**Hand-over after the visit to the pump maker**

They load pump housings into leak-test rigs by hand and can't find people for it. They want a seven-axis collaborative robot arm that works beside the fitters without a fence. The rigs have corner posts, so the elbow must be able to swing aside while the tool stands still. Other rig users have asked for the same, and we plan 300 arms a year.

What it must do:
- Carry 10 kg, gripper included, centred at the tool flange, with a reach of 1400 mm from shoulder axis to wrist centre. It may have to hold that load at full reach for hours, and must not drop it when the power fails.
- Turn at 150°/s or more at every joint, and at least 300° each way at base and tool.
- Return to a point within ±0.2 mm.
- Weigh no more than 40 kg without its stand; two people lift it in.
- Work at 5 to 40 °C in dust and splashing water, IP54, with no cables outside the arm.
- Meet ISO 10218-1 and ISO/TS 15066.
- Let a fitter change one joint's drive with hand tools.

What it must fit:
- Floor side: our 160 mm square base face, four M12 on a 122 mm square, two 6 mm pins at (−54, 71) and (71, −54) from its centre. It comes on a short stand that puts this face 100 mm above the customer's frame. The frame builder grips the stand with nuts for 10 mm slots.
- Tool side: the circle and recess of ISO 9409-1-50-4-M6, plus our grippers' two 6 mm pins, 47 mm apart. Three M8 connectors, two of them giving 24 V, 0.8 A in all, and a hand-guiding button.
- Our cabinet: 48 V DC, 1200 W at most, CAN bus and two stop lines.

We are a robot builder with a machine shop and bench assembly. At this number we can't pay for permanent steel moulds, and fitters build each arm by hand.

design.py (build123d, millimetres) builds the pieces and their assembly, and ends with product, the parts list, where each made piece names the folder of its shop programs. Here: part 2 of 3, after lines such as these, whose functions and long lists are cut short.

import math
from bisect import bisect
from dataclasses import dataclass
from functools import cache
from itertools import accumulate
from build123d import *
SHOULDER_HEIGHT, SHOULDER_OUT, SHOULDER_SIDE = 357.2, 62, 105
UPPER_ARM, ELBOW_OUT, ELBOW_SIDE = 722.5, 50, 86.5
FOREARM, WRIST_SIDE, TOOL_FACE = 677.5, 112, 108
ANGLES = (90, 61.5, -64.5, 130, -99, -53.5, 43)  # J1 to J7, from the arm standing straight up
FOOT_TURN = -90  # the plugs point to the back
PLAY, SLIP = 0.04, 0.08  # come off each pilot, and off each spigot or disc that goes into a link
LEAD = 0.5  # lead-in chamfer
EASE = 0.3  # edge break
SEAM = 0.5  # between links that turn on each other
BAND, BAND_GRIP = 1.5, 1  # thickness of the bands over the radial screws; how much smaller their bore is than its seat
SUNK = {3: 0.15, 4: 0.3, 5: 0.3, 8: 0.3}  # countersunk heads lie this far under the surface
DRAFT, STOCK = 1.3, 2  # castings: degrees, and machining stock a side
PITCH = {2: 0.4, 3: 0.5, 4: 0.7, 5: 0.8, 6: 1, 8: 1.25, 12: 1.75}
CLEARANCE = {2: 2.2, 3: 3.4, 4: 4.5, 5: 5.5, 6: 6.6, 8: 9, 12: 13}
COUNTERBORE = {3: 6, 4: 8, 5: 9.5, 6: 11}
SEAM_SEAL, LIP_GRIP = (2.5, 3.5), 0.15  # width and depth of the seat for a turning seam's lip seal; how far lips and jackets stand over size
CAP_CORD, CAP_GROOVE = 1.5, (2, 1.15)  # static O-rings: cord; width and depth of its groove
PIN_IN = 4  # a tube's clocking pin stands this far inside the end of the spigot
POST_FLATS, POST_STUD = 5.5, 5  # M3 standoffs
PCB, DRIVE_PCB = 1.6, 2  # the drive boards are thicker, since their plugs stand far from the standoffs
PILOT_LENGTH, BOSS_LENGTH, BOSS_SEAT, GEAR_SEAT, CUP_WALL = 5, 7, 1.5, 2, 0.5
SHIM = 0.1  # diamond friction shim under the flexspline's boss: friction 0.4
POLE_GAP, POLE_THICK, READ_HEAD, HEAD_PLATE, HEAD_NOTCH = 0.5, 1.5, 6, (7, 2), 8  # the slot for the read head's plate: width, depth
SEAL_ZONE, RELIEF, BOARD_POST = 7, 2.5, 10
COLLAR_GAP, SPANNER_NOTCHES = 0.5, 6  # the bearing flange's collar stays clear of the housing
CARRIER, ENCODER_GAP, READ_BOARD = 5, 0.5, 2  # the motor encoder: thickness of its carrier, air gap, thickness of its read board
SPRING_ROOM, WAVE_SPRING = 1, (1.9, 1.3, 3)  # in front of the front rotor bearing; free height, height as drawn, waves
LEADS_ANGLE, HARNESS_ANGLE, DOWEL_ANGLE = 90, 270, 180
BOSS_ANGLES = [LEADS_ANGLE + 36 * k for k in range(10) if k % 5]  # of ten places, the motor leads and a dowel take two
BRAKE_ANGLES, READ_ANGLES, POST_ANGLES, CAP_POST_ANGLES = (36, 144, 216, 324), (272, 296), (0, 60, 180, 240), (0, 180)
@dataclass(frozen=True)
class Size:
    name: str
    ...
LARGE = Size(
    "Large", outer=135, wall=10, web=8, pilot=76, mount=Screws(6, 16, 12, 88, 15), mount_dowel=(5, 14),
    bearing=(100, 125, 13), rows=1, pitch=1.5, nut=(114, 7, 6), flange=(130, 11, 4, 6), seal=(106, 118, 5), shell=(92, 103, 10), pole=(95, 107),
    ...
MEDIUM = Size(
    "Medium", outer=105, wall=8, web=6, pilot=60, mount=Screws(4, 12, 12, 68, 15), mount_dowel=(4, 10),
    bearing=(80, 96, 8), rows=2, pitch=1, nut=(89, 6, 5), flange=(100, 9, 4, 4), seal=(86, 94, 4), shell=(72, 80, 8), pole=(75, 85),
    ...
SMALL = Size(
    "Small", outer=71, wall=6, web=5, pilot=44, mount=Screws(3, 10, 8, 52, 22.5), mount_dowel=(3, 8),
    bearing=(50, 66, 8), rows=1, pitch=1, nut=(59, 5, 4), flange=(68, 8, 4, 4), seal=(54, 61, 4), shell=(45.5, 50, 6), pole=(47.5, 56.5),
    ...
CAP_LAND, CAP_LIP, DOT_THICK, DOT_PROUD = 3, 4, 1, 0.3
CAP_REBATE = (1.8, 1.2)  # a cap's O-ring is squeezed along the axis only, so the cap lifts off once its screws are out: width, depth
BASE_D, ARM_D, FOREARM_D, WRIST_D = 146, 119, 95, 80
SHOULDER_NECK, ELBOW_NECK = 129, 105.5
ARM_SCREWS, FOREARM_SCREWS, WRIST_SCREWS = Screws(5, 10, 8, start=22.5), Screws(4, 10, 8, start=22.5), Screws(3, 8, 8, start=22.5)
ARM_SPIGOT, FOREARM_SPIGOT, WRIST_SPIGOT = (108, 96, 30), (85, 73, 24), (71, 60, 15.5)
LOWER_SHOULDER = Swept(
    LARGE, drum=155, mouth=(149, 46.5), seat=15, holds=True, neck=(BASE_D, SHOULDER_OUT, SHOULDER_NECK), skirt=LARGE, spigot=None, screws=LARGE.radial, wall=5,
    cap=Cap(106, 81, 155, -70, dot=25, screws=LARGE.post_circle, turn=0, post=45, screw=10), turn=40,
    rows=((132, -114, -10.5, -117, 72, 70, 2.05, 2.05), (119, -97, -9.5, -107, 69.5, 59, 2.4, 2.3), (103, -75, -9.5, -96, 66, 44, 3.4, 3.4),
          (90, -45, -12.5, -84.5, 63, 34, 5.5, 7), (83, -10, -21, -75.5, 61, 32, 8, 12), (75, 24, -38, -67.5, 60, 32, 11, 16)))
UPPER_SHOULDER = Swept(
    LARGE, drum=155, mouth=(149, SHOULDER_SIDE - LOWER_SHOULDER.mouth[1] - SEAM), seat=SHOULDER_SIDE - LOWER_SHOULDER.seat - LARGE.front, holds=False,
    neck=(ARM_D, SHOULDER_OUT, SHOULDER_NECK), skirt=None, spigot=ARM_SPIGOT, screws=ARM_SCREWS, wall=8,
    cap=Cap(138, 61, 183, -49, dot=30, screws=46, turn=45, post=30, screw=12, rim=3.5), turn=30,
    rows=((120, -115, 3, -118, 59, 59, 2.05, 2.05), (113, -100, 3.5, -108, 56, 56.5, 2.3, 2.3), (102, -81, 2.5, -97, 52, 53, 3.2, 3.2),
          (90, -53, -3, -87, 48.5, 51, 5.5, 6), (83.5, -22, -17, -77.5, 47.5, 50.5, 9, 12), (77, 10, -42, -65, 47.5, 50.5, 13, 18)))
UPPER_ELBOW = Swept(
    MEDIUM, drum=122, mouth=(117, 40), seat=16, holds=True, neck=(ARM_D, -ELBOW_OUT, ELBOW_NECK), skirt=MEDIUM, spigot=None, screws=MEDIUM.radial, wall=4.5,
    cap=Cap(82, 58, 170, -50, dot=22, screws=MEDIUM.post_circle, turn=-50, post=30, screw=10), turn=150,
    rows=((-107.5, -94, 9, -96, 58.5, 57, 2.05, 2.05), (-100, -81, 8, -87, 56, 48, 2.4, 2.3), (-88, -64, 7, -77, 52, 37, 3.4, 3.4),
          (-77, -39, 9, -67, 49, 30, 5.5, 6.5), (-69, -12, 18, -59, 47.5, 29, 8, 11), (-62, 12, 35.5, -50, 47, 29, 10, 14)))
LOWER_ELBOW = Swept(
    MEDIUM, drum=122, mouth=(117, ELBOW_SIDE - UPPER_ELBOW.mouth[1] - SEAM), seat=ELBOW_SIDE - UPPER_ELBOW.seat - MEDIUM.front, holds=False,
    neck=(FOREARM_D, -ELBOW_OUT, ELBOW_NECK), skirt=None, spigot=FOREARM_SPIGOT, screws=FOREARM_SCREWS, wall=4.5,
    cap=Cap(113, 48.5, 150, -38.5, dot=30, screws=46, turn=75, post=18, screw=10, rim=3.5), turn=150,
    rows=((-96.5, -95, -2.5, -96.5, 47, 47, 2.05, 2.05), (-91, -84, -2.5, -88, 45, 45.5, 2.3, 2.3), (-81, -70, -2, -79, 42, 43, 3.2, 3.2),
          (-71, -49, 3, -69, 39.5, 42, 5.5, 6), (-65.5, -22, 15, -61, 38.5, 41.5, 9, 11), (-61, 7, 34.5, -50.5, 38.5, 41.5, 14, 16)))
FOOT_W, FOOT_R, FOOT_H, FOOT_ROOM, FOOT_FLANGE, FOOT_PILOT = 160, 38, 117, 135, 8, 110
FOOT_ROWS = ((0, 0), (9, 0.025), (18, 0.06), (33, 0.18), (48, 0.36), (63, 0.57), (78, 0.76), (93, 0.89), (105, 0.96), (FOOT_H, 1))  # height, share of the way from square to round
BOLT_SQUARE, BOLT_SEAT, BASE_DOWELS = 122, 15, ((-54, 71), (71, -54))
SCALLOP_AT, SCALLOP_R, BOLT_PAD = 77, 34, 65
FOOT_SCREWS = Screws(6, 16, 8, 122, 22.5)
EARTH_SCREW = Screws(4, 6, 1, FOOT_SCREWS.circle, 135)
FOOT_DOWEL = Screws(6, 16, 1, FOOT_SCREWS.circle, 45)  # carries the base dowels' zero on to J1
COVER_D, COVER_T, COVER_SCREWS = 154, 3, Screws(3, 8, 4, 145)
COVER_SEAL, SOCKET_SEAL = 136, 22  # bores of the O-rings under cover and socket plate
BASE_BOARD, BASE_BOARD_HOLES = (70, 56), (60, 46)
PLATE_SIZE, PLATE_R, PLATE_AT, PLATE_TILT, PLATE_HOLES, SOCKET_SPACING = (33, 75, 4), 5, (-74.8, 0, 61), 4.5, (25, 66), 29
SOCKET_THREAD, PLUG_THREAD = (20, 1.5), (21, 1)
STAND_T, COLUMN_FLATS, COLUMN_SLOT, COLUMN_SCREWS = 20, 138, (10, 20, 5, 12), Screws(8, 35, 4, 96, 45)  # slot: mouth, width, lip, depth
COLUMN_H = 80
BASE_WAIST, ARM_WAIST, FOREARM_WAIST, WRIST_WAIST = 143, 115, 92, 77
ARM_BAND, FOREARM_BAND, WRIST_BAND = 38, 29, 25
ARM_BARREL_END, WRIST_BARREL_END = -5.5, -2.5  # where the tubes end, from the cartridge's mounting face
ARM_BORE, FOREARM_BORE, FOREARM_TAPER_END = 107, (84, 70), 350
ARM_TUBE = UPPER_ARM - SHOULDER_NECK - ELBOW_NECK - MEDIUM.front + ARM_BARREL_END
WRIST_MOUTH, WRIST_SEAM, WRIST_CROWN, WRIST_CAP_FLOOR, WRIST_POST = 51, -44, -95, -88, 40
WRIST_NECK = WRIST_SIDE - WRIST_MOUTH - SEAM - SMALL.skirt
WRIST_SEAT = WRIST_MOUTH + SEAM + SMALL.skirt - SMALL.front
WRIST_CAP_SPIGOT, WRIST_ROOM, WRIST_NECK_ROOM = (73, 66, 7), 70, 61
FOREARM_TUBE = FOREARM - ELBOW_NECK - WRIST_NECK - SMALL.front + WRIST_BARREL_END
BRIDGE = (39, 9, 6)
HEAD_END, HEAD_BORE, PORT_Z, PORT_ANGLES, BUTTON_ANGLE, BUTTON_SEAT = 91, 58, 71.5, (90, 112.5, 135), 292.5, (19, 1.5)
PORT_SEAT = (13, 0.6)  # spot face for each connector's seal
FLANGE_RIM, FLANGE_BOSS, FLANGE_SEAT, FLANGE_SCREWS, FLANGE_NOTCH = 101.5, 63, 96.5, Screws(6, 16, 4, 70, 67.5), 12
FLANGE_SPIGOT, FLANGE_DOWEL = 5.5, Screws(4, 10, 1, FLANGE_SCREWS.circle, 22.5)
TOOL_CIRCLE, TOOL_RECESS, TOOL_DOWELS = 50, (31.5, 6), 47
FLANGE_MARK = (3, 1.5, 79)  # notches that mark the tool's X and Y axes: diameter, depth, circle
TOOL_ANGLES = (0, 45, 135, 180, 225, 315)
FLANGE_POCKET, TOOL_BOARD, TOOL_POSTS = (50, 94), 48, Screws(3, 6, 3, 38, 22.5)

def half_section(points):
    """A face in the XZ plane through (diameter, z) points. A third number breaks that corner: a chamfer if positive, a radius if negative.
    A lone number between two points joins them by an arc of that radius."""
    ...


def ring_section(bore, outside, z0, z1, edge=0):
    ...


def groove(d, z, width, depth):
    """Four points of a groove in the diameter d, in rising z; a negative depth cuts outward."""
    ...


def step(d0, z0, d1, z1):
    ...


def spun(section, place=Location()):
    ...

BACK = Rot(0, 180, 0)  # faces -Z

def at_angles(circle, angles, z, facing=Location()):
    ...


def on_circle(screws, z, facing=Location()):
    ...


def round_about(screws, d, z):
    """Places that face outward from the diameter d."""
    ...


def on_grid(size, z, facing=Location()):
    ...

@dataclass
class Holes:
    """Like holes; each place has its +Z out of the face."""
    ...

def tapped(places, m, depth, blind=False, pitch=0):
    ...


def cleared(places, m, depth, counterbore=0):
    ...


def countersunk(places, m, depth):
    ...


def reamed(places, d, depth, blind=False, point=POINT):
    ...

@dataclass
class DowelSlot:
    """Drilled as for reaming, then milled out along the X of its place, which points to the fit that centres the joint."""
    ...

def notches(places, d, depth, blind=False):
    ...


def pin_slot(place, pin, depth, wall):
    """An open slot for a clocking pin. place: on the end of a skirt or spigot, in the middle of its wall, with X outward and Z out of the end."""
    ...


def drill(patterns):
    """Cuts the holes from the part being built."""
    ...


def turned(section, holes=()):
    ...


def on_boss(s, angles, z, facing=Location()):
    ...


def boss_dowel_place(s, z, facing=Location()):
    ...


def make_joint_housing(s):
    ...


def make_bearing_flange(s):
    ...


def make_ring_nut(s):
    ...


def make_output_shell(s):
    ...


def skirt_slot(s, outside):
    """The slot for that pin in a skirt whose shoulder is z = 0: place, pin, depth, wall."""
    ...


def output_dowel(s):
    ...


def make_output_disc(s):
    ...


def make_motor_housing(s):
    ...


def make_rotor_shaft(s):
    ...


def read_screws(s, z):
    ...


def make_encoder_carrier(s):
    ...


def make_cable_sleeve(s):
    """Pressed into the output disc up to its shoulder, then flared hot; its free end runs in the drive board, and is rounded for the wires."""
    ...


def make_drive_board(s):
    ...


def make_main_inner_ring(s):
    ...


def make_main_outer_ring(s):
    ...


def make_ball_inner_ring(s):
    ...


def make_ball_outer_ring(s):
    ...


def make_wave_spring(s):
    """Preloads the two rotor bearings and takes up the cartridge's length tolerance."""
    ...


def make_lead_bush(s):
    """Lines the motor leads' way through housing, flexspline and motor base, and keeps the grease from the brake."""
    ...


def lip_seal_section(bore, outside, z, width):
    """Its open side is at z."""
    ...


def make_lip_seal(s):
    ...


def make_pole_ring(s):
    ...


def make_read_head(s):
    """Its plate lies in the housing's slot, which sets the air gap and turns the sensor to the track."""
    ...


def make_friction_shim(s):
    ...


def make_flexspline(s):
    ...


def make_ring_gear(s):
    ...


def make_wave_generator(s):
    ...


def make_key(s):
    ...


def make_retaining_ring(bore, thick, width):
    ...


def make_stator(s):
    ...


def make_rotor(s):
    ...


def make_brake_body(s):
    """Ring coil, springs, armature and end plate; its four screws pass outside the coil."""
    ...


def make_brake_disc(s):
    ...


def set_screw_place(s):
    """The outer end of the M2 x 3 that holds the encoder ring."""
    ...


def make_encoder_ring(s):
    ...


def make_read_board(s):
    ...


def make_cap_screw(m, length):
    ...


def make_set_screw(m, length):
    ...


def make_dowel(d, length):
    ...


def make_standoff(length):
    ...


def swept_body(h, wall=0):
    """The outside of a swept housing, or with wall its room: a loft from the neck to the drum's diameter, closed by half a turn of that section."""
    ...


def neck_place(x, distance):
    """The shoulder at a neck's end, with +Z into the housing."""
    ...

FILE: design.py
def neck_sizes(h):
    """Outside, bore and length of what is machined on a neck."""
    return (h.neck[0] - 2 * BAND, h.skirt.outer, h.skirt.skirt) if h.skirt else (h.spigot[0] - SLIP, *h.spigot[1:])


def cap_seat(cap):
    return round(cap.height(cap.d) + cap.rim, 1)


def web_span(h):
    return h.seat - h.size.web, h.seat


def mouth_ring(h, stock=0):
    d, z = h.mouth
    lean = 2 * math.tan(math.radians(DRAFT))
    return spun(half_section([(0, 2), (d + lean * (z - 2), 2), (d - lean * stock, z + stock), (0, z + stock)]))


@cache
def swept_room(h):
    """The room that the core leaves, between the web, the collars of cap and mouth, and the neck's ring. The web runs out into both flanks of the neck, in an arc."""
    rear, face = web_span(h)
    _, bore, length = neck_sizes(h)
    opening, pocket, seat, neck = h.cap.d - 2 * CAP_LAND - 2 * STOCK, h.size.outer + 2 - 2 * STOCK, cap_seat(h.cap), neck_place(*h.neck[1:])
    throat = bore - 7 if h.skirt else bore
    with BuildPart() as room:
        add(swept_body(h, h.wall))
        with BuildSketch(Plane.XY.offset(rear - STOCK)):
            Rectangle(2 * h.drum, 2 * h.neck[2])
            with Locations((h.neck[1], -h.neck[2])):
                Circle(h.neck[0] / 2, mode=Mode.SUBTRACT)
        extrude(amount=h.size.web + 2 * STOCK, mode=Mode.SUBTRACT)
        revolve(half_section([(0, seat - 20), (h.cap.d + 7, seat - 20), (h.cap.d + 7, seat + 2.5), (h.cap.d - 2, seat + CAP_LIP + 1), (0, seat + CAP_LIP + 1)]), axis=Axis.Z, mode=Mode.SUBTRACT)
        add(spun(half_section([(0, -5), (h.neck[0], -5), (h.neck[0], 13), (h.neck[0] - 6, 13), (throat, 4), (0, 4)]), neck), mode=Mode.SUBTRACT)
        revolve(ring_section(0, opening, -h.cap.crown - 4, rear - STOCK - 4), axis=Axis.Z)
        revolve(ring_section(0, pocket, face + STOCK + 4, h.mouth[1] + 4), axis=Axis.Z)
        revolve(ring_section(0, (h.size.pilot if h.holds else h.size.hub[0]) - 2 * STOCK, rear - 8, face + 8), axis=Axis.Z)
        add(spun(ring_section(0, throat, -length - 5, 7), neck))
    return room.part


def drum_cut(h):
    """What the mill takes out on the drum's axis: cap recess, seal rebate and opening, the web's faces and pilot bore, and the pocket."""
    rear, face = web_span(h)
    seat, opening, pocket, pilot = cap_seat(h.cap), h.cap.d - 2 * CAP_LAND, h.size.outer + 2, h.size.pilot if h.holds else h.size.hub[0]
    end, rebate = h.mouth[1], opening + 2 * CAP_REBATE[0]
    return half_section([(0, -h.cap.crown - 6), (h.cap.d + 0.4, -h.cap.crown - 6), (h.cap.d + 0.4, seat), (rebate, seat), (rebate, seat + CAP_REBATE[1]), (opening, seat + CAP_REBATE[1]),
                         (opening, rear), (pilot, rear), (pilot, face, LEAD), (pocket, face), *mouth_cut(pocket, end, None if h.holds else face_seat(h))])


def mouth_cut(pocket, end, seal=None):
    """The top of a pocket with its lead-in; seal: the diameter of a seam seal's seat there."""
    seat = [(pocket, end - SEAM_SEAL[1]), (seal, end - SEAM_SEAL[1])] if seal else []
    return [*seat, (seal or pocket, end - LEAD), ((seal or pocket) + 4 * LEAD, end + LEAD), (0, end + LEAD)]


def face_seat(h):
    return h.size.outer + 2 + 2 * SEAM_SEAL[0]


def rim_seat(s):
    return s.outer + 2 * SEAM_SEAL[0]


def make_face_seal(h):
    """Between two swept housings. Its thin lip runs greased on the other's mouth, and follows the cartridge's length tolerance."""
    bore, jacket, floor, tip = h.size.outer + 2.4, face_seat(h) + 0.2, h.mouth[1] - SEAM_SEAL[1], h.mouth[1] + SEAM + LIP_GRIP
    return turned(half_section([(bore, floor), (jacket, floor, EASE), (jacket, floor + 1.8), (bore + 1.2, floor + 1.8), (bore + 3.8, tip - 0.3), (bore + 3.2, tip), (bore, floor + 2)]))


def make_rim_seal(s):
    """In a link's mouth, open side outward. Its lip runs greased on the hard-anodised rim of the output disc."""
    return turned(lip_seal_section(s.outer - SLIP, rim_seat(s), 0, SEAM_SEAL[1]))


def mount_holes(s, z, turn=0):
    """In the web that a cartridge is screwed to, drilled from behind. The cartridge's leads lie in two notches of the pilot bore."""
    behind = lambda circle, angles: at_angles(circle, [turn + a for a in angles], z - s.web, BACK)
    return [cleared([Rot(0, 0, turn) * p for p in on_circle(s.mount, z - s.web, BACK)], s.mount.m, s.web), Holes(behind(s.mount.circle, [DOWEL_ANGLE]), s.mount_dowel[0] + 0.1, s.web),
            notches(behind(s.pilot + 4, [LEADS_ANGLE]), s.leads[2], s.web), notches(behind(s.pilot + 6, [HARNESS_ANGLE]), HEAD_NOTCH, s.web)]


def spigot_slot(spigot, pin, end, angle=0):
    """The slot for a tube's clocking pin in a spigot whose shoulder is z = end: place, pin, depth, wall."""
    outside, bore, length = spigot
    return at_angles((outside + bore) / 2, [angle], end - length, BACK)[0], pin, PIN_IN + pin[0] / 2 + 0.5, (outside - bore) / 2


def neck_slot(h):
    place, *sizes = skirt_slot(h.skirt, neck_sizes(h)[0]) if h.skirt else spigot_slot(h.spigot, h.size.pin, 0, 180 * (h.neck[1] > 0))
    return neck_place(*h.neck[1:]) * place, *sizes


def cap_posts(cap, z):
    return at_angles(cap.screws, [cap.turn + a for a in CAP_POST_ANGLES], z, BACK)


def swept_holes(h):
    s, (rear, _), (outside, bore, length) = h.size, web_span(h), neck_sizes(h)
    radial, wall = [neck_place(*h.neck[1:]) * p for p in round_about(h.screws, outside, -length / 2)], (outside - bore) / 2 + 1
    neck = countersunk(radial, h.screws.m, wall) if h.skirt else tapped(radial, h.screws.m, wall)
    if h.holds:
        return [*mount_holes(s, h.seat, h.cap.turn), neck]
    behind = lambda places: [Pos(0, 0, rear + s.front) * BACK * p for p in places]
    return [cleared(behind(on_circle(s.output, s.front)), s.output.m, s.web), Holes(behind(output_dowel(s)), s.mount_dowel[0] + 0.1, s.web), tapped(cap_posts(h.cap, rear), 3, s.web), neck]


def make_swept_housing(h):
    """Sand cast in A356, parted in the plane of its neck. The inside is"""
    (outside, bore, length), neck = neck_sizes(h), neck_place(*h.neck[1:])
    with BuildPart() as housing:
        add(swept_body(h))
        add(mouth_ring(h))
        add(spun(half_section([(0, -length), (outside, -length, 0 if h.skirt else LEAD), (outside, 0), (0, 0)]), neck))
        add(swept_room(h), mode=Mode.SUBTRACT)
        revolve(drum_cut(h), axis=Axis.Z, mode=Mode.SUBTRACT)
        if h.skirt:
            add(spun(half_section([(0, -length - LEAD), (bore + 4 * LEAD, -length - LEAD), (bore, LEAD - length), (bore, 0), (0, 0)]), neck), mode=Mode.SUBTRACT)
        add(pin_slot(*neck_slot(h)), mode=Mode.SUBTRACT)
        drill(swept_holes(h))
    return housing.part


def dot_seat(cap):
    return round(cap.height(cap.dot) + DOT_THICK - DOT_PROUD, 1)


def cap_lip(cap):
    return cap.d - 2 * CAP_LAND - 0.2


def cap_section(cap):
    seat, lip, recess = cap_seat(cap), cap_lip(cap), cap.dot + 0.2
    shoulder = max(cap.height(lip - 6) + 3, cap.floor)
    inside = [(lip - 6, shoulder), (0.6 * cap.d, cap.floor)] if shoulder > cap.floor + 1 else [(lip - 6, cap.floor, -1)]
    return half_section([
        (0, dot_seat(cap)), (recess, dot_seat(cap)), (recess, cap.height(recess)), cap.radius, (cap.d - 0.8, cap.height(cap.d - 0.8)), (cap.d, cap.height(cap.d) + 0.4), (cap.d, seat), (lip, seat),
        (lip, seat + CAP_LIP, LEAD), (lip - 6, seat + CAP_LIP, EASE), *inside, (0, cap.floor)])


def cap_screw_z(cap):
    return cap.floor - cap.screw + 6.5


def cap_holes(cap):
    z = cap.height(cap.screws)
    return [cleared(cap_posts(cap, z), 3, cap.floor - z, cap_screw_z(cap) - z)]


def make_cap(cap):
    with BuildPart() as piece:
        revolve(cap_section(cap), axis=Axis.Z)
        drill(cap_holes(cap))
    return piece.part


def make_dot(d):
    with BuildPart() as dot:
        with BuildSketch():
            Circle(d / 2)
        extrude(amount=DOT_THICK)
    return dot.part


# ================================================================ Barrels, tubes and bands
def barrel_inside(s):
    """From the mouth down to the web's back."""
    seat = s.mouth - SEAM_SEAL[1]
    return [(rim_seat(s), s.mouth, LEAD), (rim_seat(s), seat), (s.outer + 1, seat, EASE), (s.outer + 1, 0), (s.pilot, 0, LEAD), (s.pilot, -s.web, EASE)]


BASE_BARREL_END = FOOT_H - (SHOULDER_HEIGHT - SHOULDER_NECK - LARGE.front)


def base_barrel_section():
    s, end = LARGE, BASE_BARREL_END
    return half_section([
        (FOOT_PILOT - 8, -s.web), (FOOT_PILOT - 8, end - 5, EASE), (FOOT_PILOT - SLIP, end - 5, LEAD), (FOOT_PILOT - SLIP, end), (BASE_D, end, LEAD),
        *step(BASE_D, -5, BASE_WAIST, 3), *step(BASE_WAIST, 60, BASE_D, 69), (BASE_D, s.mouth, EASE), *barrel_inside(s)])


def base_barrel_holes():
    return [*mount_holes(LARGE, 0), tapped(on_circle(FOOT_SCREWS, BASE_BARREL_END, BACK), FOOT_SCREWS.m, -BASE_BARREL_END),
            reamed(on_circle(FOOT_DOWEL, BASE_BARREL_END, BACK), FOOT_DOWEL.m, -BASE_BARREL_END)]


def make_base_barrel():
    with BuildPart() as barrel:
        revolve(base_barrel_section(), axis=Axis.Z)
        drill(base_barrel_holes())
    return barrel.part


def arm_barrel_section():
    s, (outside, bore, length), end = MEDIUM, ARM_SPIGOT, ARM_BARREL_END
    return half_section([
        (bore, -s.web, -1), (bore, end - length, EASE), (outside - SLIP, end - length, LEAD), (outside - SLIP, end), (ARM_D, end, EASE),
        *step(ARM_D, -2, ARM_WAIST, 7), *step(ARM_WAIST, 46, ARM_D, 55), (ARM_D, s.mouth, EASE), *barrel_inside(s)])


def spigot_holes(screws, spigot, end):
    outside, bore, length = spigot
    return tapped(round_about(screws, outside, end - length / 2), screws.m, (outside - bore) / 2 + 1)


def arm_barrel_holes():
    return [*mount_holes(MEDIUM, 0), spigot_holes(ARM_SCREWS, ARM_SPIGOT, ARM_BARREL_END)]


ARM_BARREL_SLOT = spigot_slot(ARM_SPIGOT, LARGE.pin, ARM_BARREL_END)


def make_arm_barrel():
    with BuildPart() as barrel:
        revolve(arm_barrel_section(), axis=Axis.Z)
        add(pin_slot(*ARM_BARREL_SLOT), mode=Mode.SUBTRACT)
        drill(arm_barrel_holes())
    return barrel.part


WRIST_BAND_END = 6.5  # the wide band covers the forearm's end and the barrel up to here, from the cartridge's mounting face


def wrist_barrel_section():
    s, (outside, bore, length), end = SMALL, WRIST_SPIGOT, WRIST_BARREL_END
    return half_section([
        (bore, -s.web), (bore, end - length, EASE), (outside - SLIP, end - length, LEAD), (outside - SLIP, end), (WRIST_D - 2 * BAND, end, EASE), (WRIST_D - 2 * BAND, WRIST_BAND_END),
        (WRIST_D, WRIST_BAND_END, EASE), *step(WRIST_D, 15, WRIST_WAIST, 24), *step(WRIST_WAIST, 45, WRIST_D, 53), (WRIST_D, s.mouth, EASE), *barrel_inside(s)])


def wrist_barrel_holes():
    return [*mount_holes(SMALL, 0), spigot_holes(WRIST_SCREWS, WRIST_SPIGOT, WRIST_BARREL_END)]


WRIST_BARREL_SLOT = spigot_slot(WRIST_SPIGOT, SMALL.pin, WRIST_BARREL_END)


def make_wrist_barrel():
    with BuildPart() as barrel:
        revolve(wrist_barrel_section(), axis=Axis.Z)
        add(pin_slot(*WRIST_BARREL_SLOT), mode=Mode.SUBTRACT)
        drill(wrist_barrel_holes())
    return barrel.part


def arm_tube_section():
    end, recess, (socket, _, depth) = ARM_TUBE, ARM_D - 2 * BAND, ARM_SPIGOT
    return half_section([
        (socket, 0, LEAD), (recess, 0, EASE), (recess, ARM_BAND), (ARM_D, ARM_BAND, EASE), *step(ARM_D, 50, ARM_WAIST, 61), *step(ARM_WAIST, end - 67, ARM_D, end - 56),
        (ARM_D, end - ARM_BAND, EASE), (recess, end - ARM_BAND), (recess, end, EASE), (socket, end, LEAD), (socket, end - depth - 1), (ARM_BORE, end - depth - 2), (ARM_BORE, depth + 2), (socket, depth + 1)])


def socket_holes(screws, collar, spigot, z):
    recess = collar - 2 * BAND
    return countersunk(round_about(screws, recess, z), screws.m, (recess - spigot[0]) / 2 + 1)


def tube_pin(pin, collar, spigot, z):
    recess = collar - 2 * BAND
    return reamed(at_angles(recess, [0], z, Rot(0, 90, 0)), pin[0], (recess - spigot[0]) / 2 + 1)


ARM_PINS = [tube_pin(LARGE.pin, ARM_D, ARM_SPIGOT, z) for z in (ARM_SPIGOT[2] - PIN_IN, ARM_TUBE - ARM_SPIGOT[2] + PIN_IN)]
FOREARM_PINS = [tube_pin(MEDIUM.pin, FOREARM_D, FOREARM_SPIGOT, FOREARM_SPIGOT[2] - PIN_IN), tube_pin(SMALL.pin, WRIST_D, WRIST_SPIGOT, FOREARM_TUBE - WRIST_SPIGOT[2] + PIN_IN)]


def arm_tube_holes():
    return [*(socket_holes(ARM_SCREWS, ARM_D, ARM_SPIGOT, z) for z in (ARM_SPIGOT[2] / 2, ARM_TUBE - ARM_SPIGOT[2] / 2)), *ARM_PINS]


def make_arm_tube():
    with BuildPart() as tube:
        revolve(arm_tube_section(), axis=Axis.Z)
        drill(arm_tube_holes())
    return tube.part


def forearm_tube_section():
    end, band = FOREARM_TUBE, FOREARM_TUBE + WRIST_BAND_END - WRIST_BARREL_END - WRIST_BAND
    (wide, _, wide_depth), (narrow, _, narrow_depth) = FOREARM_SPIGOT, WRIST_SPIGOT
    return half_section([
        (wide, 0, LEAD), (FOREARM_D - 2 * BAND, 0, EASE), (FOREARM_D - 2 * BAND, FOREARM_BAND), (FOREARM_D, FOREARM_BAND, EASE), *step(FOREARM_D, 37, FOREARM_WAIST, 46),
        *step(WRIST_WAIST, band - 23, WRIST_D, band - 13), (WRIST_D, band, EASE), (WRIST_D - 2 * BAND, band), (WRIST_D - 2 * BAND, end, EASE),
        (narrow, end, LEAD), (narrow, end - narrow_depth - 1), (FOREARM_BORE[1], end - narrow_depth - 2), (FOREARM_BORE[1], FOREARM_TAPER_END), (FOREARM_BORE[0], wide_depth + 2), (wide, wide_depth + 1)])


def forearm_tube_holes():
    return [socket_holes(FOREARM_SCREWS, FOREARM_D, FOREARM_SPIGOT, FOREARM_SPIGOT[2] / 2), socket_holes(WRIST_SCREWS, WRIST_D, WRIST_SPIGOT, FOREARM_TUBE - WRIST_SPIGOT[2] / 2), *FOREARM_PINS]


def make_forearm_tube():
    with BuildPart() as tube:
        revolve(forearm_tube_section(), axis=Axis.Z)
        drill(forearm_tube_holes())
    return tube.part


def make_band(d, width):
    """A rubber ring, stretched over its screw circle."""
    with BuildPart() as band:
        revolve(ring_section(d - 2 * BAND - BAND_GRIP, d, 0.15, width - 0.15), axis=Axis.Z)
    return band.part


# ================================================================ Wrist
WRIST_NECK_PLACE = neck_place(0, WRIST_NECK)
WRIST_SLOT = skirt_slot(SMALL, WRIST_D - 2 * BAND)


@cache
def wrist_saddle():
    """Blends the neck of a wrist housing into its cylinder."""
    r, turns, sections = WRIST_D / 2, [k * math.tau / 32 for k in range(32)], []
    loop = lambda points: Wire([Edge.make_spline(points, periodic=True, parameters=list(range(33)))])
    for t in (k / 8 for k in range(9)):
        points = []
        for c, s in ((math.cos(a), math.sin(a)) for a in turns):
            x = (r - 2) * c
            rim, foot = Vector(r * c, -WRIST_NECK, r * s), Vector(x, -math.sqrt((r - 0.2) ** 2 - x * x), (r + 3.6) * s)
            normal = Vector(foot.X, foot.Y, 0).normalized()
            inward = normal.cross(Vector(-(r - 2) * s, -(r - 2) * s * x / -foot.Y, (r + 3.6) * c)).normalized()
            inward *= math.copysign(1, inward.dot(rim - foot) - inward.Z * 9 * s)
            span = (rim - foot).length
            near, far = rim + Vector(0, span * (0.35 + 0.3 * s * s), 0), foot + (inward + normal * 0.14) * span * 0.27
            points.append(rim * (1 - t) ** 3 + near * 3 * t * (1 - t) ** 2 + far * 3 * t * t * (1 - t) + foot * t ** 3)
        sections.append(loop(points))
    plug = loop([Vector(10 * math.cos(a), -5, 10 * math.sin(a)) for a in turns])
    return Solid(Shell([Face(sections[0]), *Shell.make_loft(sections).faces(), *Shell.make_loft([sections[-1], plug]).faces(), Face(plug)]))


@cache
def wrist_room():
    _, opening, length = WRIST_CAP_SPIGOT
    pocket, pilot, rear = SMALL.outer + 1 - 2 * STOCK, SMALL.pilot - 2 * STOCK, WRIST_SEAT - SMALL.web
    with BuildPart() as room:
        add(spun(ring_section(0, WRIST_NECK_ROOM, -SMALL.skirt - 5, WRIST_NECK), WRIST_NECK_PLACE))
        revolve(ring_section(0, SMALL.outer + 3, rear - STOCK, WRIST_SEAT + STOCK, 1.5), axis=Axis.Z, mode=Mode.SUBTRACT)
        revolve(half_section([
            (0, WRIST_SEAM - length - 5), (opening - 2 * STOCK, WRIST_SEAM - length - 5), (opening - 2 * STOCK, WRIST_SEAM + 1), (WRIST_ROOM, WRIST_SEAM + 6), (WRIST_ROOM, rear - STOCK, -2), (pilot, rear - STOCK),
            (pilot, WRIST_SEAT + STOCK), (pocket, WRIST_SEAT + STOCK, -2), (pocket, WRIST_MOUTH + 5), (0, WRIST_MOUTH + 5)]), axis=Axis.Z)
    return room.part


def wrist_housing_holes():
    recess = WRIST_D - 2 * BAND
    radial = [WRIST_NECK_PLACE * p for p in round_about(SMALL.radial, recess, -SMALL.skirt / 2)]
    return [*mount_holes(SMALL, WRIST_SEAT), countersunk(radial, SMALL.radial.m, (recess - SMALL.outer) / 2 + 1)]


def make_wrist_housing():
    """Sand cast in A356, parted in the plane of its two axes. The inside is"""
    s, (spigot, opening, length) = SMALL, WRIST_CAP_SPIGOT
    end, rear = WRIST_SEAM - length, WRIST_SEAT - s.web
    with BuildPart() as housing:
        revolve(half_section([(0, end), (spigot - 0.1, end, LEAD), (spigot - 0.1, WRIST_SEAM), (WRIST_D, WRIST_SEAM), (WRIST_D, WRIST_MOUTH), (0, WRIST_MOUTH)]), axis=Axis.Z)
        add(wrist_saddle())
        add(spun(ring_section(0, WRIST_D - 2 * BAND, -s.skirt, 0), WRIST_NECK_PLACE))
        add(wrist_room(), mode=Mode.SUBTRACT)
        revolve(half_section([(0, end - 1), (opening, end - 1), (opening, rear), (s.pilot, rear), (s.pilot, WRIST_SEAT, LEAD), (s.outer + 1, WRIST_SEAT),
                              *mouth_cut(s.outer + 1, WRIST_MOUTH, rim_seat(s))]), axis=Axis.Z, mode=Mode.SUBTRACT)
        add(spun(half_section([(0, -s.skirt - LEAD), (s.outer + 4 * LEAD, -s.skirt - LEAD), (s.outer, LEAD - s.skirt), (s.outer, 0), (0, 0)]), WRIST_NECK_PLACE), mode=Mode.SUBTRACT)
        add(pin_slot(WRIST_NECK_PLACE * WRIST_SLOT[0], *WRIST_SLOT[1:]), mode=Mode.SUBTRACT)
        drill(wrist_housing_holes())
    return housing.part


WRIST_CAP_RING_Z, WRIST_CAP_SCREW_Z = WRIST_SEAM - 3.5, WRIST_CROWN + 4.3


def wrist_cap_section():
    bore, rim = WRIST_CAP_SPIGOT[0], WRIST_SEAM - 0.2
    return half_section([
        (COUNTERBORE[4], WRIST_CROWN, EASE), (30, WRIST_CROWN, -80), (76.5, WRIST_CROWN + 3.5, -19), (WRIST_D, -60, -150), (WRIST_D, rim, EASE), (bore, rim, LEAD),
        *groove(bore, WRIST_CAP_RING_Z, CAP_GROOVE[0], -CAP_GROOVE[1])[::-1], (bore, -62), (70.5, WRIST_CAP_FLOOR, -15),
        (CLEARANCE[4], WRIST_CAP_FLOOR), (CLEARANCE[4], WRIST_CAP_SCREW_Z), (COUNTERBORE[4], WRIST_CAP_SCREW_Z)])


def make_wrist_cap():
    with BuildPart() as cap:
        revolve(wrist_cap_section(), axis=Axis.Z)
    return cap.part


def cap_bridge_holes():
    return [countersunk(at_angles(SMALL.post_circle, CAP_POST_ANGLES, BRIDGE[2]), 3, BRIDGE[2]), tapped([Pos(0, 0, BRIDGE[2])], 4, BRIDGE[2])]


def make_cap_bridge():
    with BuildPart() as bridge:
        with BuildSketch():
            RectangleRounded(*BRIDGE[:2], 3)
        extrude(amount=BRIDGE[2])
        drill(cap_bridge_holes())
    return bridge.part

# ================================================================ Tool head: z counts from the wrist's bend axis
HEAD_START = WRIST_MOUTH + SEAM
HEAD_SLOT = Pos(0, 0, HEAD_START + SMALL.skirt) * WRIST_SLOT[0], *WRIST_SLOT[1:]


def tool_head_section():
    face, recess = HEAD_START + SMALL.skirt, WRIST_D - 2 * BAND
    return half_section([(SMALL.outer, HEAD_START, LEAD), (recess, HEAD_START, EASE), (recess, face), (WRIST_D, face, EASE), (WRIST_D, HEAD_END, EASE),
                         (HEAD_BORE, HEAD_END, LEAD), (HEAD_BORE, face, EASE), (SMALL.outer, face)])


def port_places(angles, d=WRIST_D):
    return at_angles(d, angles, PORT_Z, Rot(0, 90, 0))


def tool_head_holes():
    wall = (WRIST_D - HEAD_BORE) / 2 + 1.5
    return [socket_holes(SMALL.radial, WRIST_D, (SMALL.outer,), HEAD_START + SMALL.skirt / 2), tapped(on_circle(FLANGE_SCREWS, HEAD_END), FLANGE_SCREWS.m, 12, blind=True),
            reamed(on_circle(FLANGE_DOWEL, HEAD_END), FLANGE_DOWEL.m, FLANGE_DOWEL.length / 2, blind=True),
            Holes(port_places(PORT_ANGLES), 8, wall, pitch=1, counterbore=PORT_SEAT), Holes(port_places([BUTTON_ANGLE]), 16, wall, pitch=1, counterbore=BUTTON_SEAT)]


def make_tool_head():
    with BuildPart() as head:
        revolve(tool_head_section(), axis=Axis.Z)
        add(pin_slot(*HEAD_SLOT), mode=Mode.SUBTRACT)
        drill(tool_head_holes())
    return head.part


FLANGE_RING_Z = HEAD_END - FLANGE_SPIGOT / 2
FLANGE_SLOT = DowelSlot(on_circle(FLANGE_DOWEL, HEAD_END, BACK)[0], FLANGE_DOWEL.m, FLANGE_DOWEL.length / 2 + 0.5)


def tool_flange_section():
    (recess, depth), (pocket, floor), spigot = TOOL_RECESS, FLANGE_POCKET, HEAD_BORE - PLAY
    return half_section([
        (0, floor), (pocket, floor, -1), (pocket, HEAD_END - FLANGE_SPIGOT, EASE), (spigot, HEAD_END - FLANGE_SPIGOT, LEAD), *groove(spigot, FLANGE_RING_Z, *CAP_GROOVE), (spigot, HEAD_END),
        (WRIST_D, HEAD_END, EASE), (WRIST_D, FLANGE_RIM, LEAD), (FLANGE_BOSS, FLANGE_RIM), (FLANGE_BOSS, TOOL_FACE, 1), (recess, TOOL_FACE, LEAD), (recess, TOOL_FACE - depth), (0, TOOL_FACE - depth)])


def tool_flange_holes():
    return [tapped(at_angles(TOOL_CIRCLE, TOOL_ANGLES, TOOL_FACE), 6, 6, blind=True), reamed(at_angles(TOOL_DOWELS, (90, 270), TOOL_FACE), 6, 5, blind=True),
            cleared(on_circle(FLANGE_SCREWS, FLANGE_SEAT), FLANGE_SCREWS.m, FLANGE_SEAT - HEAD_END), tapped(on_circle(TOOL_POSTS, FLANGE_POCKET[1], BACK), 3, POST_STUD + 0.8, blind=True),
            FLANGE_SLOT.hole()]


def make_tool_flange():
    with BuildPart() as flange:
        revolve(tool_flange_section(), axis=Axis.Z)
        with BuildSketch(Plane.XY.offset(FLANGE_SEAT)):
            with PolarLocations(FLANGE_SCREWS.circle / 2 + FLANGE_NOTCH / 2, FLANGE_SCREWS.count, FLANGE_SCREWS.start):
                SlotOverall(2 * FLANGE_NOTCH, FLANGE_NOTCH)
        extrude(amount=TOOL_FACE - FLANGE_SEAT, mode=Mode.SUBTRACT)
        with BuildSketch(Plane.XY.offset(FLANGE_RIM - FLANGE_MARK[1])):
            with PolarLocations(FLANGE_MARK[2] / 2, 4):
                Circle(FLANGE_MARK[0] / 2)
        extrude(amount=2, mode=Mode.SUBTRACT)
        drill(tool_flange_holes())
        extrude(FLANGE_SLOT.sketch(), amount=-FLANGE_SLOT.depth, mode=Mode.SUBTRACT)
    return flange.part


def tool_board_holes():
    return [(-p.position.X, p.position.Y) for p in on_circle(TOOL_POSTS, 0)]


def make_tool_board():
    with BuildPart() as board:
        with BuildSketch():
            Circle(TOOL_BOARD / 2)
            with Locations(*tool_board_holes()):
                Circle(1.6, mode=Mode.SUBTRACT)
        extrude(amount=PCB)
    return board.part


def make_tool_socket(poles, male=False):
    """M8 A-coded panel socket, IEC 61076-2-104."""
    with BuildPart() as socket:
        with BuildSketch():
            RegularPolygon(5.5, 6, major_radius=False)
        extrude(amount=3)
        revolve(ring_section(0, 8, -13, 0, EASE), axis=Axis.Z)
        revolve(half_section([(0, 3), (8 if male else 9.8, 3), (8 if male else 9.8, 10, EASE), (6 if male else 8, 10), (6 if male else 8, 4), *([(0, 4)] if male else [(5.4, 4), (5.4, 9), (0, 9)])]), axis=Axis.Z)
        with BuildSketch(Plane.XY.offset(4)):
            with PolarLocations(1.7, poles):
                Circle(0.35)
        extrude(amount=5, mode=Mode.ADD if male else Mode.SUBTRACT)
    return socket.part


def make_button():
    return turned(half_section([(0, -22), (13, -22), (13, -14), (16, -14), (16, 0), (18, 0), (18, 2.2, 1), (13, 2.2), (13, 1.4), (11.5, 1.4), (11.5, 2.2, EASE), (0, 2.2)]))


# ================================================================ Foot and stand
PLATE_PLACE = Pos(*PLATE_AT) * Rot(0, PLATE_TILT, 0) * Plane((0, 0, 0), x_dir=(0, -1, 0), z_dir=(-1, 0, 0)).location


def foot_body(rows=FOOT_ROWS):
    """Flows from the square base to the round barrel, with a scallop over each bolt."""
    sections = []
    for z, share in rows:
        half = (FOOT_W + (BASE_D - FOOT_W) * share) / 2
        square = Face.make_rect(2 * half, 2 * half, Plane.XY.offset(z))
        sections.append(square.fillet_2d(min(FOOT_R + (BASE_D / 2 - FOOT_R) * share, half - 0.2), square.vertices()))
    scallop = half_section([(0, BOLT_SEAT + STOCK), (2 * SCALLOP_R, BOLT_SEAT + STOCK, -2), (2 * SCALLOP_R + 2 * FOOT_H * math.tan(math.radians(DRAFT)), BOLT_SEAT + FOOT_H), (0, BOLT_SEAT + FOOT_H)])
    with BuildPart() as body:
        loft(sections)
        add([spun(scallop, place) for place in on_grid((2 * SCALLOP_AT, 2 * SCALLOP_AT), 0)], mode=Mode.SUBTRACT)
    return body.part


FOOT_ROOM_TOP = FOOT_H - FOOT_FLANGE - 1
FOOT_SLOT = DowelSlot(Plane(BASE_DOWELS[1], x_dir=Vector(BASE_DOWELS[0]) - Vector(BASE_DOWELS[1]), z_dir=(0, 0, -1)).location, 6, 9)


def foot_holes():
    return [cleared(on_grid((BOLT_SQUARE, BOLT_SQUARE), BOLT_SEAT), 12, BOLT_SEAT), reamed([Pos(*BASE_DOWELS[0]) * BACK], FOOT_SLOT.dowel, FOOT_SLOT.depth, blind=True), FOOT_SLOT.hole(),
            cleared(on_circle(FOOT_SCREWS, FOOT_ROOM_TOP, BACK), FOOT_SCREWS.m, FOOT_FLANGE + 1, 1), tapped(on_circle(COVER_SCREWS, COVER_T + 0.5, BACK), 3, 6.5, blind=True),
            tapped([PLATE_PLACE * p for p in on_grid(PLATE_HOLES, 0)], 3, 13), Holes([PLATE_PLACE * p for p in socket_places(0)], SOCKET_SEAL, 13, counterbore=(SOCKET_SEAL + 2 * CAP_CORD, CAP_GROOVE[1])),
            Holes(on_circle(EARTH_SCREW, FOOT_ROOM_TOP, BACK), EARTH_SCREW.m, FOOT_FLANGE + 1, pitch=PITCH[EARTH_SCREW.m], counterbore=(COUNTERBORE[FOOT_SCREWS.m], 1)),
            reamed(on_circle(FOOT_DOWEL, FOOT_H), FOOT_DOWEL.m, FOOT_FLANGE + 1)]


def socket_places(z):
    return [Pos(0, k * SOCKET_SPACING / 2, z) for k in (1, -1)]


def make_foot():
    """Sand cast in A356. The inside is"""
    floor, rebate = COVER_T + 0.5, COVER_SEAL + 2 * CAP_CORD
    with BuildPart() as foot:
        add(foot_body())
        revolve(half_section([(0, -1), (COVER_D + 0.4, -1), (COVER_D + 0.4, floor), (rebate, floor), (rebate, floor + CAP_GROOVE[1]), (FOOT_ROOM, floor + CAP_GROOVE[1]),
                              (FOOT_ROOM, FOOT_ROOM_TOP, -1), (FOOT_PILOT, FOOT_ROOM_TOP),
                              (FOOT_PILOT, FOOT_H - LEAD), (FOOT_PILOT + 4 * LEAD, FOOT_H + LEAD), (0, FOOT_H + LEAD)]), axis=Axis.Z, mode=Mode.SUBTRACT)
        with BuildSketch(Plane(PLATE_PLACE)):
            RectangleRounded(PLATE_SIZE[0] + 1, PLATE_SIZE[1] + 1, PLATE_R + 0.5)
        extrude(amount=6, mode=Mode.SUBTRACT)
        with BuildSketch(Plane.XY.offset(BOLT_SEAT)):
            with GridLocations(2 * SCALLOP_AT, 2 * SCALLOP_AT, 2, 2):
                Circle(BOLT_PAD / 2)
        extrude(amount=2 * STOCK, mode=Mode.SUBTRACT)
        drill(foot_holes())
        extrude(FOOT_SLOT.sketch(), amount=-FOOT_SLOT.depth, mode=Mode.SUBTRACT)
    return foot.part


def base_cover_holes():
    return [countersunk(on_circle(COVER_SCREWS, 0, BACK), 3, COVER_T), countersunk(on_grid(BASE_BOARD_HOLES, 0, BACK), 3, COVER_T)]


def make_base_cover():
    with BuildPart() as cover:
        with BuildSketch():
            Circle(COVER_D / 2)
        extrude(amount=COVER_T)
        drill(base_cover_holes())
    return cover.part


def make_base_board():
    with BuildPart() as board:
        with BuildSketch():
            RectangleRounded(*BASE_BOARD, 3)
            with GridLocations(*BASE_BOARD_HOLES, 2, 2):
                Circle(1.6, mode=Mode.SUBTRACT)
        extrude(amount=PCB)
    return board.part


def socket_plate_holes():
    thick = PLATE_SIZE[2]
    return [cleared(on_grid(PLATE_HOLES, thick), 3, thick), tapped(socket_places(thick), SOCKET_THREAD[0], thick, pitch=SOCKET_THREAD[1])]


def make_socket_plate():
    with BuildPart() as plate:
        with BuildSketch():
            RectangleRounded(*PLATE_SIZE[:2], PLATE_R)
        extrude(amount=PLATE_SIZE[2])
        drill(socket_plate_holes())
    return plate.part


def make_base_socket():
    return turned(half_section([(0, -18), (16, -18), (16, -9), (SOCKET_THREAD[0], -9), (SOCKET_THREAD[0], 0), (26, 0), (26, 4, LEAD), (PLUG_THREAD[0], 4), (PLUG_THREAD[0], 18, LEAD), (0, 18)]))


def make_plug_body():
    with BuildPart() as plug:
        revolve(half_section([(PLUG_THREAD[0], 4), (27, 4, 1), (27, 20, 1), (25, 20), (25, 42), (0, 42), (0, 18), (PLUG_THREAD[0], 18)]), axis=Axis.Z)
        with BuildSketch(Plane.XY.offset(6)):
            with PolarLocations(14, 12):  # grip of the coupling ring
                Circle(1.3)
        extrude(amount=12, mode=Mode.SUBTRACT)
    return plug.part


def make_plug_nut():
    return turned(half_section([(0, 42), (27, 42, 1), (27, 53), (16, 58), (0, 58)]))


def stand_plate_holes():
    return [tapped(on_grid((BOLT_SQUARE, BOLT_SQUARE), 0), 12, STAND_T), reamed([Pos(x, y) for x, y in BASE_DOWELS], 6, 10, blind=True),
            countersunk(on_circle(COLUMN_SCREWS, 0), COLUMN_SCREWS.m, STAND_T)]


def make_stand_plate():
    with BuildPart() as plate:
        with BuildSketch():
            RectangleRounded(FOOT_W, FOOT_W, FOOT_R)
        extrude(amount=-STAND_T)
        drill(stand_plate_holes())
    return plate.part


def column_section():
    mouth, width, lip, depth = COLUMN_SLOT
    with BuildSketch() as section:
        RegularPolygon(COLUMN_FLATS / 2, 8, major_radius=False, rotation=22.5)
        fillet(section.vertices(), 4)
        with PolarLocations(COLUMN_FLATS / 2, 8):
            Rectangle(2 * lip + 1, mouth, mode=Mode.SUBTRACT)
        with PolarLocations(COLUMN_FLATS / 2 - (lip + depth) / 2, 8):
            RectangleRounded(depth - lip, width, 1, mode=Mode.SUBTRACT)
        Circle(COLUMN_FLATS / 2 - depth - 5, mode=Mode.SUBTRACT)
        with PolarLocations(COLUMN_SCREWS.circle / 2 + 0.5, COLUMN_SCREWS.count, COLUMN_SCREWS.start):
            RectangleRounded(16, 16, 4)  # screw ports
    return section.sketch


def column_holes():
    return [tapped(on_circle(COLUMN_SCREWS, COLUMN_H), COLUMN_SCREWS.m, 18, blind=True)]


def make_column():
    with BuildPart() as column:
        extrude(column_section(), amount=COLUMN_H)
        drill(column_holes())
    return column.part


# ================================================================ Links and joints in the working pose
def facing(origin, x, z):
    return Plane(origin, x_dir=x, z_dir=z).location


def way(place, direction):
    return (place * Pos(*direction)).position - place.position


X, Y, Z = Vector(1, 0, 0), Vector(0, 1, 0), Vector(0, 0, 1)
BASE = Pos(0, 0, COLUMN_H + STAND_T) * Rot(0, 0, FOOT_TURN)
LINK_1 = BASE * Pos(0, 0, SHOULDER_HEIGHT) * Rot(0, 0, ANGLES[0])
LINK_2 = LINK_1 * Pos(SHOULDER_OUT, 0, 0) * Rot(0, ANGLES[1], 0)
LINK_3 = LINK_2 * Pos(-SHOULDER_OUT, SHOULDER_SIDE, UPPER_ARM) * Rot(0, 0, ANGLES[2])
LINK_4 = LINK_3 * Pos(ELBOW_OUT, 0, 0) * Rot(0, ANGLES[3], 0)
LINK_5 = LINK_4 * Pos(-ELBOW_OUT, -ELBOW_SIDE, FOREARM) * Rot(0, 0, ANGLES[4])
LINK_6 = LINK_5 * Pos(0, WRIST_SIDE, 0) * Rot(0, ANGLES[5], 0)
TOOL = LINK_6 * Rot(0, 0, ANGLES[6])
AT = {LOWER_SHOULDER: LINK_1 * facing((SHOULDER_OUT, 0, 0), -X, Y), UPPER_SHOULDER: LINK_2 * facing((0, SHOULDER_SIDE, 0), -X, -Y),
      UPPER_ELBOW: LINK_3 * facing((ELBOW_OUT, 0, 0), X, -Y), LOWER_ELBOW: LINK_4 * facing((0, -ELBOW_SIDE, 0), X, Y)}
ARM_AT, FOREARM_AT = LINK_2 * Pos(-SHOULDER_OUT, SHOULDER_SIDE, SHOULDER_NECK), LINK_4 * Pos(-ELBOW_OUT, -ELBOW_SIDE, ELBOW_NECK)
WRISTS = (LINK_5 * facing((0, 0, 0), -X, Y), LINK_6)
COVER_AT, PLATE_AT_FOOT = BASE * Pos(0, 0, 0.5), BASE * PLATE_PLACE
BASE_BOARD_AT, TOOL_BOARD_AT = COVER_AT * Pos(0, 0, COVER_T + BOARD_POST), TOOL * Pos(0, 0, FLANGE_POCKET[1] - TOOL_POSTS.length) * BACK
LINKS = ("base", "shoulder", "upper arm", "elbow", "forearm", "first wrist", "second wrist", "tool head")


@dataclass(eq=False)
class Joint:
    number: int
    size: Size
    fixed: Location  # of the cartridge's housing
    output: Location  # of its output disc
    axis: Vector

    def __post_init__(self):
        self.name, self.on, self.moves, self.rotor = f"J{self.number}", LINKS[self.number - 1], LINKS[self.number], f"J{self.number} rotor"


def held_in(h):
    return AT[h] * Pos(0, 0, h.seat) * Rot(0, 0, h.cap.turn)


def bolted_to(h):
    return AT[h] * Pos(0, 0, h.seat + h.size.front) * BACK


def neck_of(h):
    return AT[h] * neck_place(*h.neck[1:])


JOINTS = J1, J2, J3, J4, J5, J6, J7 = (
    Joint(1, LARGE, BASE * Pos(0, 0, FOOT_H - BASE_BARREL_END), neck_of(LOWER_SHOULDER) * Pos(0, 0, -LARGE.front), Z),
    Joint(2, LARGE, held_in(LOWER_SHOULDER), bolted_to(UPPER_SHOULDER), way(LINK_2, Y)),
    Joint(3, MEDIUM, ARM_AT * Pos(0, 0, ARM_TUBE - ARM_BARREL_END), neck_of(UPPER_ELBOW) * Pos(0, 0, -MEDIUM.front), way(LINK_3, Z)),
    Joint(4, MEDIUM, held_in(UPPER_ELBOW), bolted_to(LOWER_ELBOW), way(LINK_4, Y)),
    Joint(5, SMALL, FOREARM_AT * Pos(0, 0, FOREARM_TUBE - WRIST_BARREL_END), WRISTS[0] * WRIST_NECK_PLACE * Pos(0, 0, -SMALL.front), way(LINK_5, Z)),
    Joint(6, SMALL, WRISTS[0] * Pos(0, 0, WRIST_SEAT), WRISTS[1] * WRIST_NECK_PLACE * Pos(0, 0, -SMALL.front), way(LINK_6, Y)),
    Joint(7, SMALL, WRISTS[1] * Pos(0, 0, WRIST_SEAT), TOOL * Pos(0, 0, WRIST_SEAT), way(TOOL, Z)))

# ================================================================ Bill of pieces
WROUGHT, CAST, SHEET, STEEL = "aluminium 6061-T6", "aluminium A356", "aluminium 5052-H32", "alloy steel 42CrMo4"
BLACK, ANODISED, GLOSS = "#141416 paint", "#141416 anodised", "#0b0b0d plastic"


def made(name, material=WROUGHT, finish="aluminium", **more):
    return {"folder": name.lower().replace(" ", "_"), "material": material, "finish": finish, **more}


def bought(name, finish, grams, material="steel", **more):
    return {"bought": name, "finish": finish, "material": material, "grams": grams, **more}


def thread(male, d, pitch, z0, z1, at=(0, 0)):
    return {"male": male, "d": d, "pitch": pitch, "from": [*at, z0], "to": [*at, z1]}


def cap_screw(m, length):
    return {"bought": f"ISO4762 M{m}x{length}", "finish": "zinc steel"}


def sealing_screw(m, length):
    return bought(f"sealing socket head screw M{m} x {length}, captive O-ring under the head", "stainless steel", round(m * m * (length + 2.8 * m) / 180, 1), "stainless steel 304",
                  threads=[thread(True, m, PITCH[m], 0, -length)])


def sunk_screw(screws):
    return {"bought": f"ISO10642 M{screws.m}x{screws.length}"}


def dowel(d, length):
    return {"bought": f"ISO2338 {d}x{length}"}


def standoff(length):
    return bought(f"hexagon standoff M3 x {length}, male-female", "nickel", round(0.2 * length, 1), "brass",
                  threads=[thread(True, 3, 0.5, 0, -POST_STUD), thread(False, 3, 0.5, length, length - min(length - 1, 8))])


def o_ring(bore, cord, material="rubber NBR"):
    return {"bought": f"ORING {bore:g}x{cord:g}", "material": material}


def seam_seal(kind, bore, outside):
    return bought(f"{kind} {bore:g} x {outside:g} x {SEAM_SEAL[1]} NBR, greased", "black rubber", round(outside / 45, 1), "rubber NBR")


def circlip(d, clip):
    return bought(f"circlip DIN 471 {d} x {clip[1]}", "blackened steel", round(math.prod(clip) / 45, 1), "spring steel", flexible=True)


@dataclass
class Item:
    """One kind of piece in a cartridge. side: what it turns with, "fixed", "rotor" or "output"."""
    name: str
    shape: Part
    side: str
    entry: dict
    places: tuple = (Location(),)


@cache
def cartridge(s):
    flexspline, ring_gear, wave, stator, rotor, main, brake = s.grams
    gear = f"strain wave reducer set, cup {s.cup}, {s.gear[0]}:1, long cup to order, " + "{} Nm mean load, {} Nm repeated peak".format(*s.gear_limits)
    motor = f"frameless BLDC motor {s.stator[0]} x {s.stator[2]} with thermistor, 48 V {s.motor[0]} W, {s.motor[1]} Nm rated, {s.motor[2]} Nm peak"
    roller = "crossed roller bearing {} x {} x {}".format(*s.bearing) + ", matched for pairs" * (s.rows > 1)
    brake_name = "spring-applied friction brake {} x {}, ".format(*s.brake) + f"24 V release, 5 W holding, {s.holding} Nm"
    encoder, angle = f"magnetic motor encoder {s.shaft + 7} mm, 3.3 V", f"absolute pole ring encoder {s.pole[1]} mm, 20 bit, 3.3 V"
    balls, races = [Pos(0, 0, s.base_z), Pos(0, 0, s.disc_z + 1)], [Pos(0, 0, s.race_z + k * s.bearing[2]) for k in range(s.rows)]
    spring, set_screw = f"wave spring washer {s.ball[2] - 1} x {s.spring[0]} x {s.spring[1]}, free height {WAVE_SPRING[0]}", set_screw_place(s).position
    own = lambda role, make, side, **more: Item(f"{s.name} {role}", make(s), side, made(f"{s.name} {role}", **more))
    unit = lambda role, shape, side, entry, places=(Location(),): Item(f"{s.name} {role}", shape, side, entry, places)
    screws = lambda role, screw, side, places: unit(role, make_cap_screw(screw.m, screw.length), side, cap_screw(screw.m, screw.length), places)
    items = [
        own("joint housing", make_joint_housing, "fixed", threads=[thread(False, s.flange[0], s.pitch, s.housing_end, s.flange_z)]),
        own("bearing flange", make_bearing_flange, "fixed", threads=[thread(True, s.flange[0], s.pitch, s.flange_z, s.housing_end + COLLAR_GAP - RELIEF)]),
        own("output shell", make_output_shell, "output", threads=[thread(True, s.bearing[0], s.pitch, s.shell_z, s.race_z)]),
        own("ring nut", make_ring_nut, "output", material=STEEL, finish="steel", threads=[thread(False, s.bearing[0], s.pitch, s.shell_z, s.race_z)]),
        own("output disc", make_output_disc, "output"),
        own("motor housing", make_motor_housing, "fixed"),
        own("rotor shaft", make_rotor_shaft, "rotor", material=STEEL, finish="steel"),
        own("encoder carrier", make_encoder_carrier, "fixed"),
        own("cable sleeve", make_cable_sleeve, "output", material="acetal (POM)", finish="white plastic", set=True),
        unit("drive board", make_drive_board(s), "fixed", made(f"{s.name} drive board", "FR4", "green plastic"), [Pos(0, 0, s.board_z) * BACK]),
        unit("main bearing outer ring", make_main_outer_ring(s), "fixed", bought(roller, "steel", 0.55 * main), races),
        unit("main bearing inner ring", make_main_inner_ring(s), "output", bought(roller, "steel", 0.45 * main), races),
        unit("rear bearing outer ring", make_ball_outer_ring(s), "fixed", {"bought": f"BEARING {s.ball[0]}"}, balls[:1]),
        unit("front bearing outer ring", make_ball_outer_ring(s), "output", {"bought": f"BEARING {s.ball[0]}"}, balls[1:]),
        unit("rotor bearing inner ring", make_ball_inner_ring(s), "rotor", {"bought": f"BEARING {s.ball[0]}"}, balls),
        unit("wave spring", make_wave_spring(s), "output", bought(spring, "blackened steel", round(((s.ball[2] - 1) ** 2 - s.spring[0] ** 2) * s.spring[1] / 162, 2), "spring steel", flexible=True)),
        unit("lead bush", make_lead_bush(s), "fixed", bought(f"silicone cable bush, sleeving {s.leads[0]} mm", "white rubber", round(s.leads[0] ** 2 / 200, 2), "silicone"), on_boss(s, [LEADS_ANGLE], 0)),
        unit("lip seal", make_lip_seal(s), "fixed", bought("radial shaft seal {} x {} x {} NBR".format(*s.seal), "black rubber", round(s.seal[0] / 12), "rubber NBR")),
        unit("friction shim", make_friction_shim(s), "fixed", bought(f"diamond-coated friction shim {s.boss[0]} x {s.boss[1]} x {SHIM}", "nickel", round(s.boss[0] ** 2 / 2500, 1))),
        unit("flexspline", make_flexspline(s), "fixed", bought(gear, "steel", flexspline)),
        unit("ring gear", make_ring_gear(s), "output", bought(gear, "blackened steel", ring_gear)),
        unit("wave generator", make_wave_generator(s), "rotor", bought(gear, "steel", wave)),
        unit("key", make_key(s), "rotor", bought(f"parallel key DIN 6885 A {s.key[0]} x {s.key[0]} x {s.key[1]}", "steel", round(s.key[0] ** 2 * s.key[1] / 128, 1))),
        unit("retaining ring", make_retaining_ring(*s.clip), "rotor", circlip(s.shaft + 2, s.clip), [Pos(0, 0, s.wave_end)]),
        unit("rear retaining ring", make_retaining_ring(*s.rear_clip), "rotor", circlip(s.shaft, s.rear_clip), [Pos(0, 0, s.base_z - s.rear_clip[1])]),
        unit("stator", make_stator(s), "fixed", bought(motor, "copper", stator)),
        unit("rotor", make_rotor(s), "rotor", bought(motor, "nickel", rotor)),
        unit("brake body", make_brake_body(s), "fixed", bought(brake_name, "blackened steel", 0.88 * brake)),
        unit("brake disc", make_brake_disc(s), "rotor", bought(brake_name, "steel", 0.12 * brake)),
        unit("motor encoder ring", make_encoder_ring(s), "rotor", bought(encoder, "dark grey plastic", round(s.shaft / 2.5), threads=[
            {"male": False, "d": 2, "pitch": PITCH[2], "from": [s.shaft / 2 + 3.5, 0, set_screw.Z], "to": [set_screw.X - 3, 0, set_screw.Z]}])),
        unit("motor encoder read board", make_read_board(s), "fixed", bought(encoder, "green plastic", 2, "FR4")),
        unit("pole ring", make_pole_ring(s), "output", bought(angle, "dark grey plastic", round(s.bearing[0] / 6))),
        unit("read head", make_read_head(s), "fixed", bought(angle, "black plastic", 1, "PBT")),
        screws("flexspline screw", s.boss_screws, "fixed", on_boss(s, BOSS_ANGLES, s.boss_screw_z, BACK)),
        unit("flexspline dowel", make_dowel(*s.boss_dowel), "fixed", dowel(*s.boss_dowel), boss_dowel_place(s, s.base_z - (BOSS_LENGTH + s.boss_dowel[1]) / 2)),
        screws("gear screw", s.gear_screws, "output", on_circle(s.gear_screws, s.front - s.gear_bore)),
        screws("brake screw", s.brake_screws, "fixed", at_angles(s.brake_screws.circle, BRAKE_ANGLES, s.carrier_z, BACK)),
        screws("mounting screw", s.mount, "fixed", on_circle(s.mount, -s.web, BACK)),
        unit("mounting dowel", make_dowel(*s.mount_dowel), "fixed", dowel(*s.mount_dowel), at_angles(s.mount.circle, [DOWEL_ANGLE], -s.mount_dowel[1] / 2 + 1))]
    return {item.name.partition(" ")[2]: item for item in items} | {
        "set screw": Item("Encoder set screw", make_set_screw(2, 3), "rotor", {"bought": "ISO4026 M2x3"}, [set_screw_place(s)]),
        "read board screw": Item("Read board screw", make_cap_screw(2, 6), "fixed", cap_screw(2, 6), read_screws(s, s.carrier_z - READ_BOARD)),
        "standoff": Item("Drive board standoff", make_standoff(BOARD_POST), "fixed", standoff(BOARD_POST), at_angles(s.post_circle, POST_ANGLES, s.carrier_z, BACK)),
        "board screw": Item("Drive board screw", make_cap_screw(3, 6), "fixed", cap_screw(3, 6), at_angles(s.post_circle, POST_ANGLES[1::2], s.board_z - DRIVE_PCB, BACK))}


def fitted(role, size=None):
    """Every copy of one cartridge piece, from the base out."""
    return [(j.output if item.side == "output" else j.fixed) * place * item.shape
            for j in JOINTS if size in (None, j.size) for item in [cartridge(j.size)[role]] for place in item.places]


def run(name, count, before=0):
    return [f"{name}-{before + k + 1}" for k in range(count)]


def copies(j, role):
    item = cartridge(j.size)[role]
    return run(item.name, len(item.places), sum(len(item.places) for other in JOINTS[:j.number - 1] if cartridge(other.size)[role].name == item.name))


def radial_places(j):
    s = j.size
    return [j.output * p for p in round_about(s.radial, {LARGE: BASE_D, MEDIUM: ARM_D, SMALL: WRIST_D}[s] - 2 * BAND - 2 * SUNK[s.radial.m], s.front - s.skirt / 2)]


def tube_places(at, screws, collar, z):
    return [at * p for p in round_about(screws, collar - 2 * BAND - 2 * SUNK[screws.m], z)]


ARM_SCREW_PLACES = [tube_places(ARM_AT, ARM_SCREWS, ARM_D, z) for z in (ARM_SPIGOT[2] / 2, ARM_TUBE - ARM_SPIGOT[2] / 2)]
FOREARM_SCREW_PLACES = tube_places(FOREARM_AT, FOREARM_SCREWS, FOREARM_D, FOREARM_SPIGOT[2] / 2)
WRIST_SCREW_PLACES = tube_places(FOREARM_AT, WRIST_SCREWS, WRIST_D, FOREARM_TUBE - WRIST_SPIGOT[2] / 2)
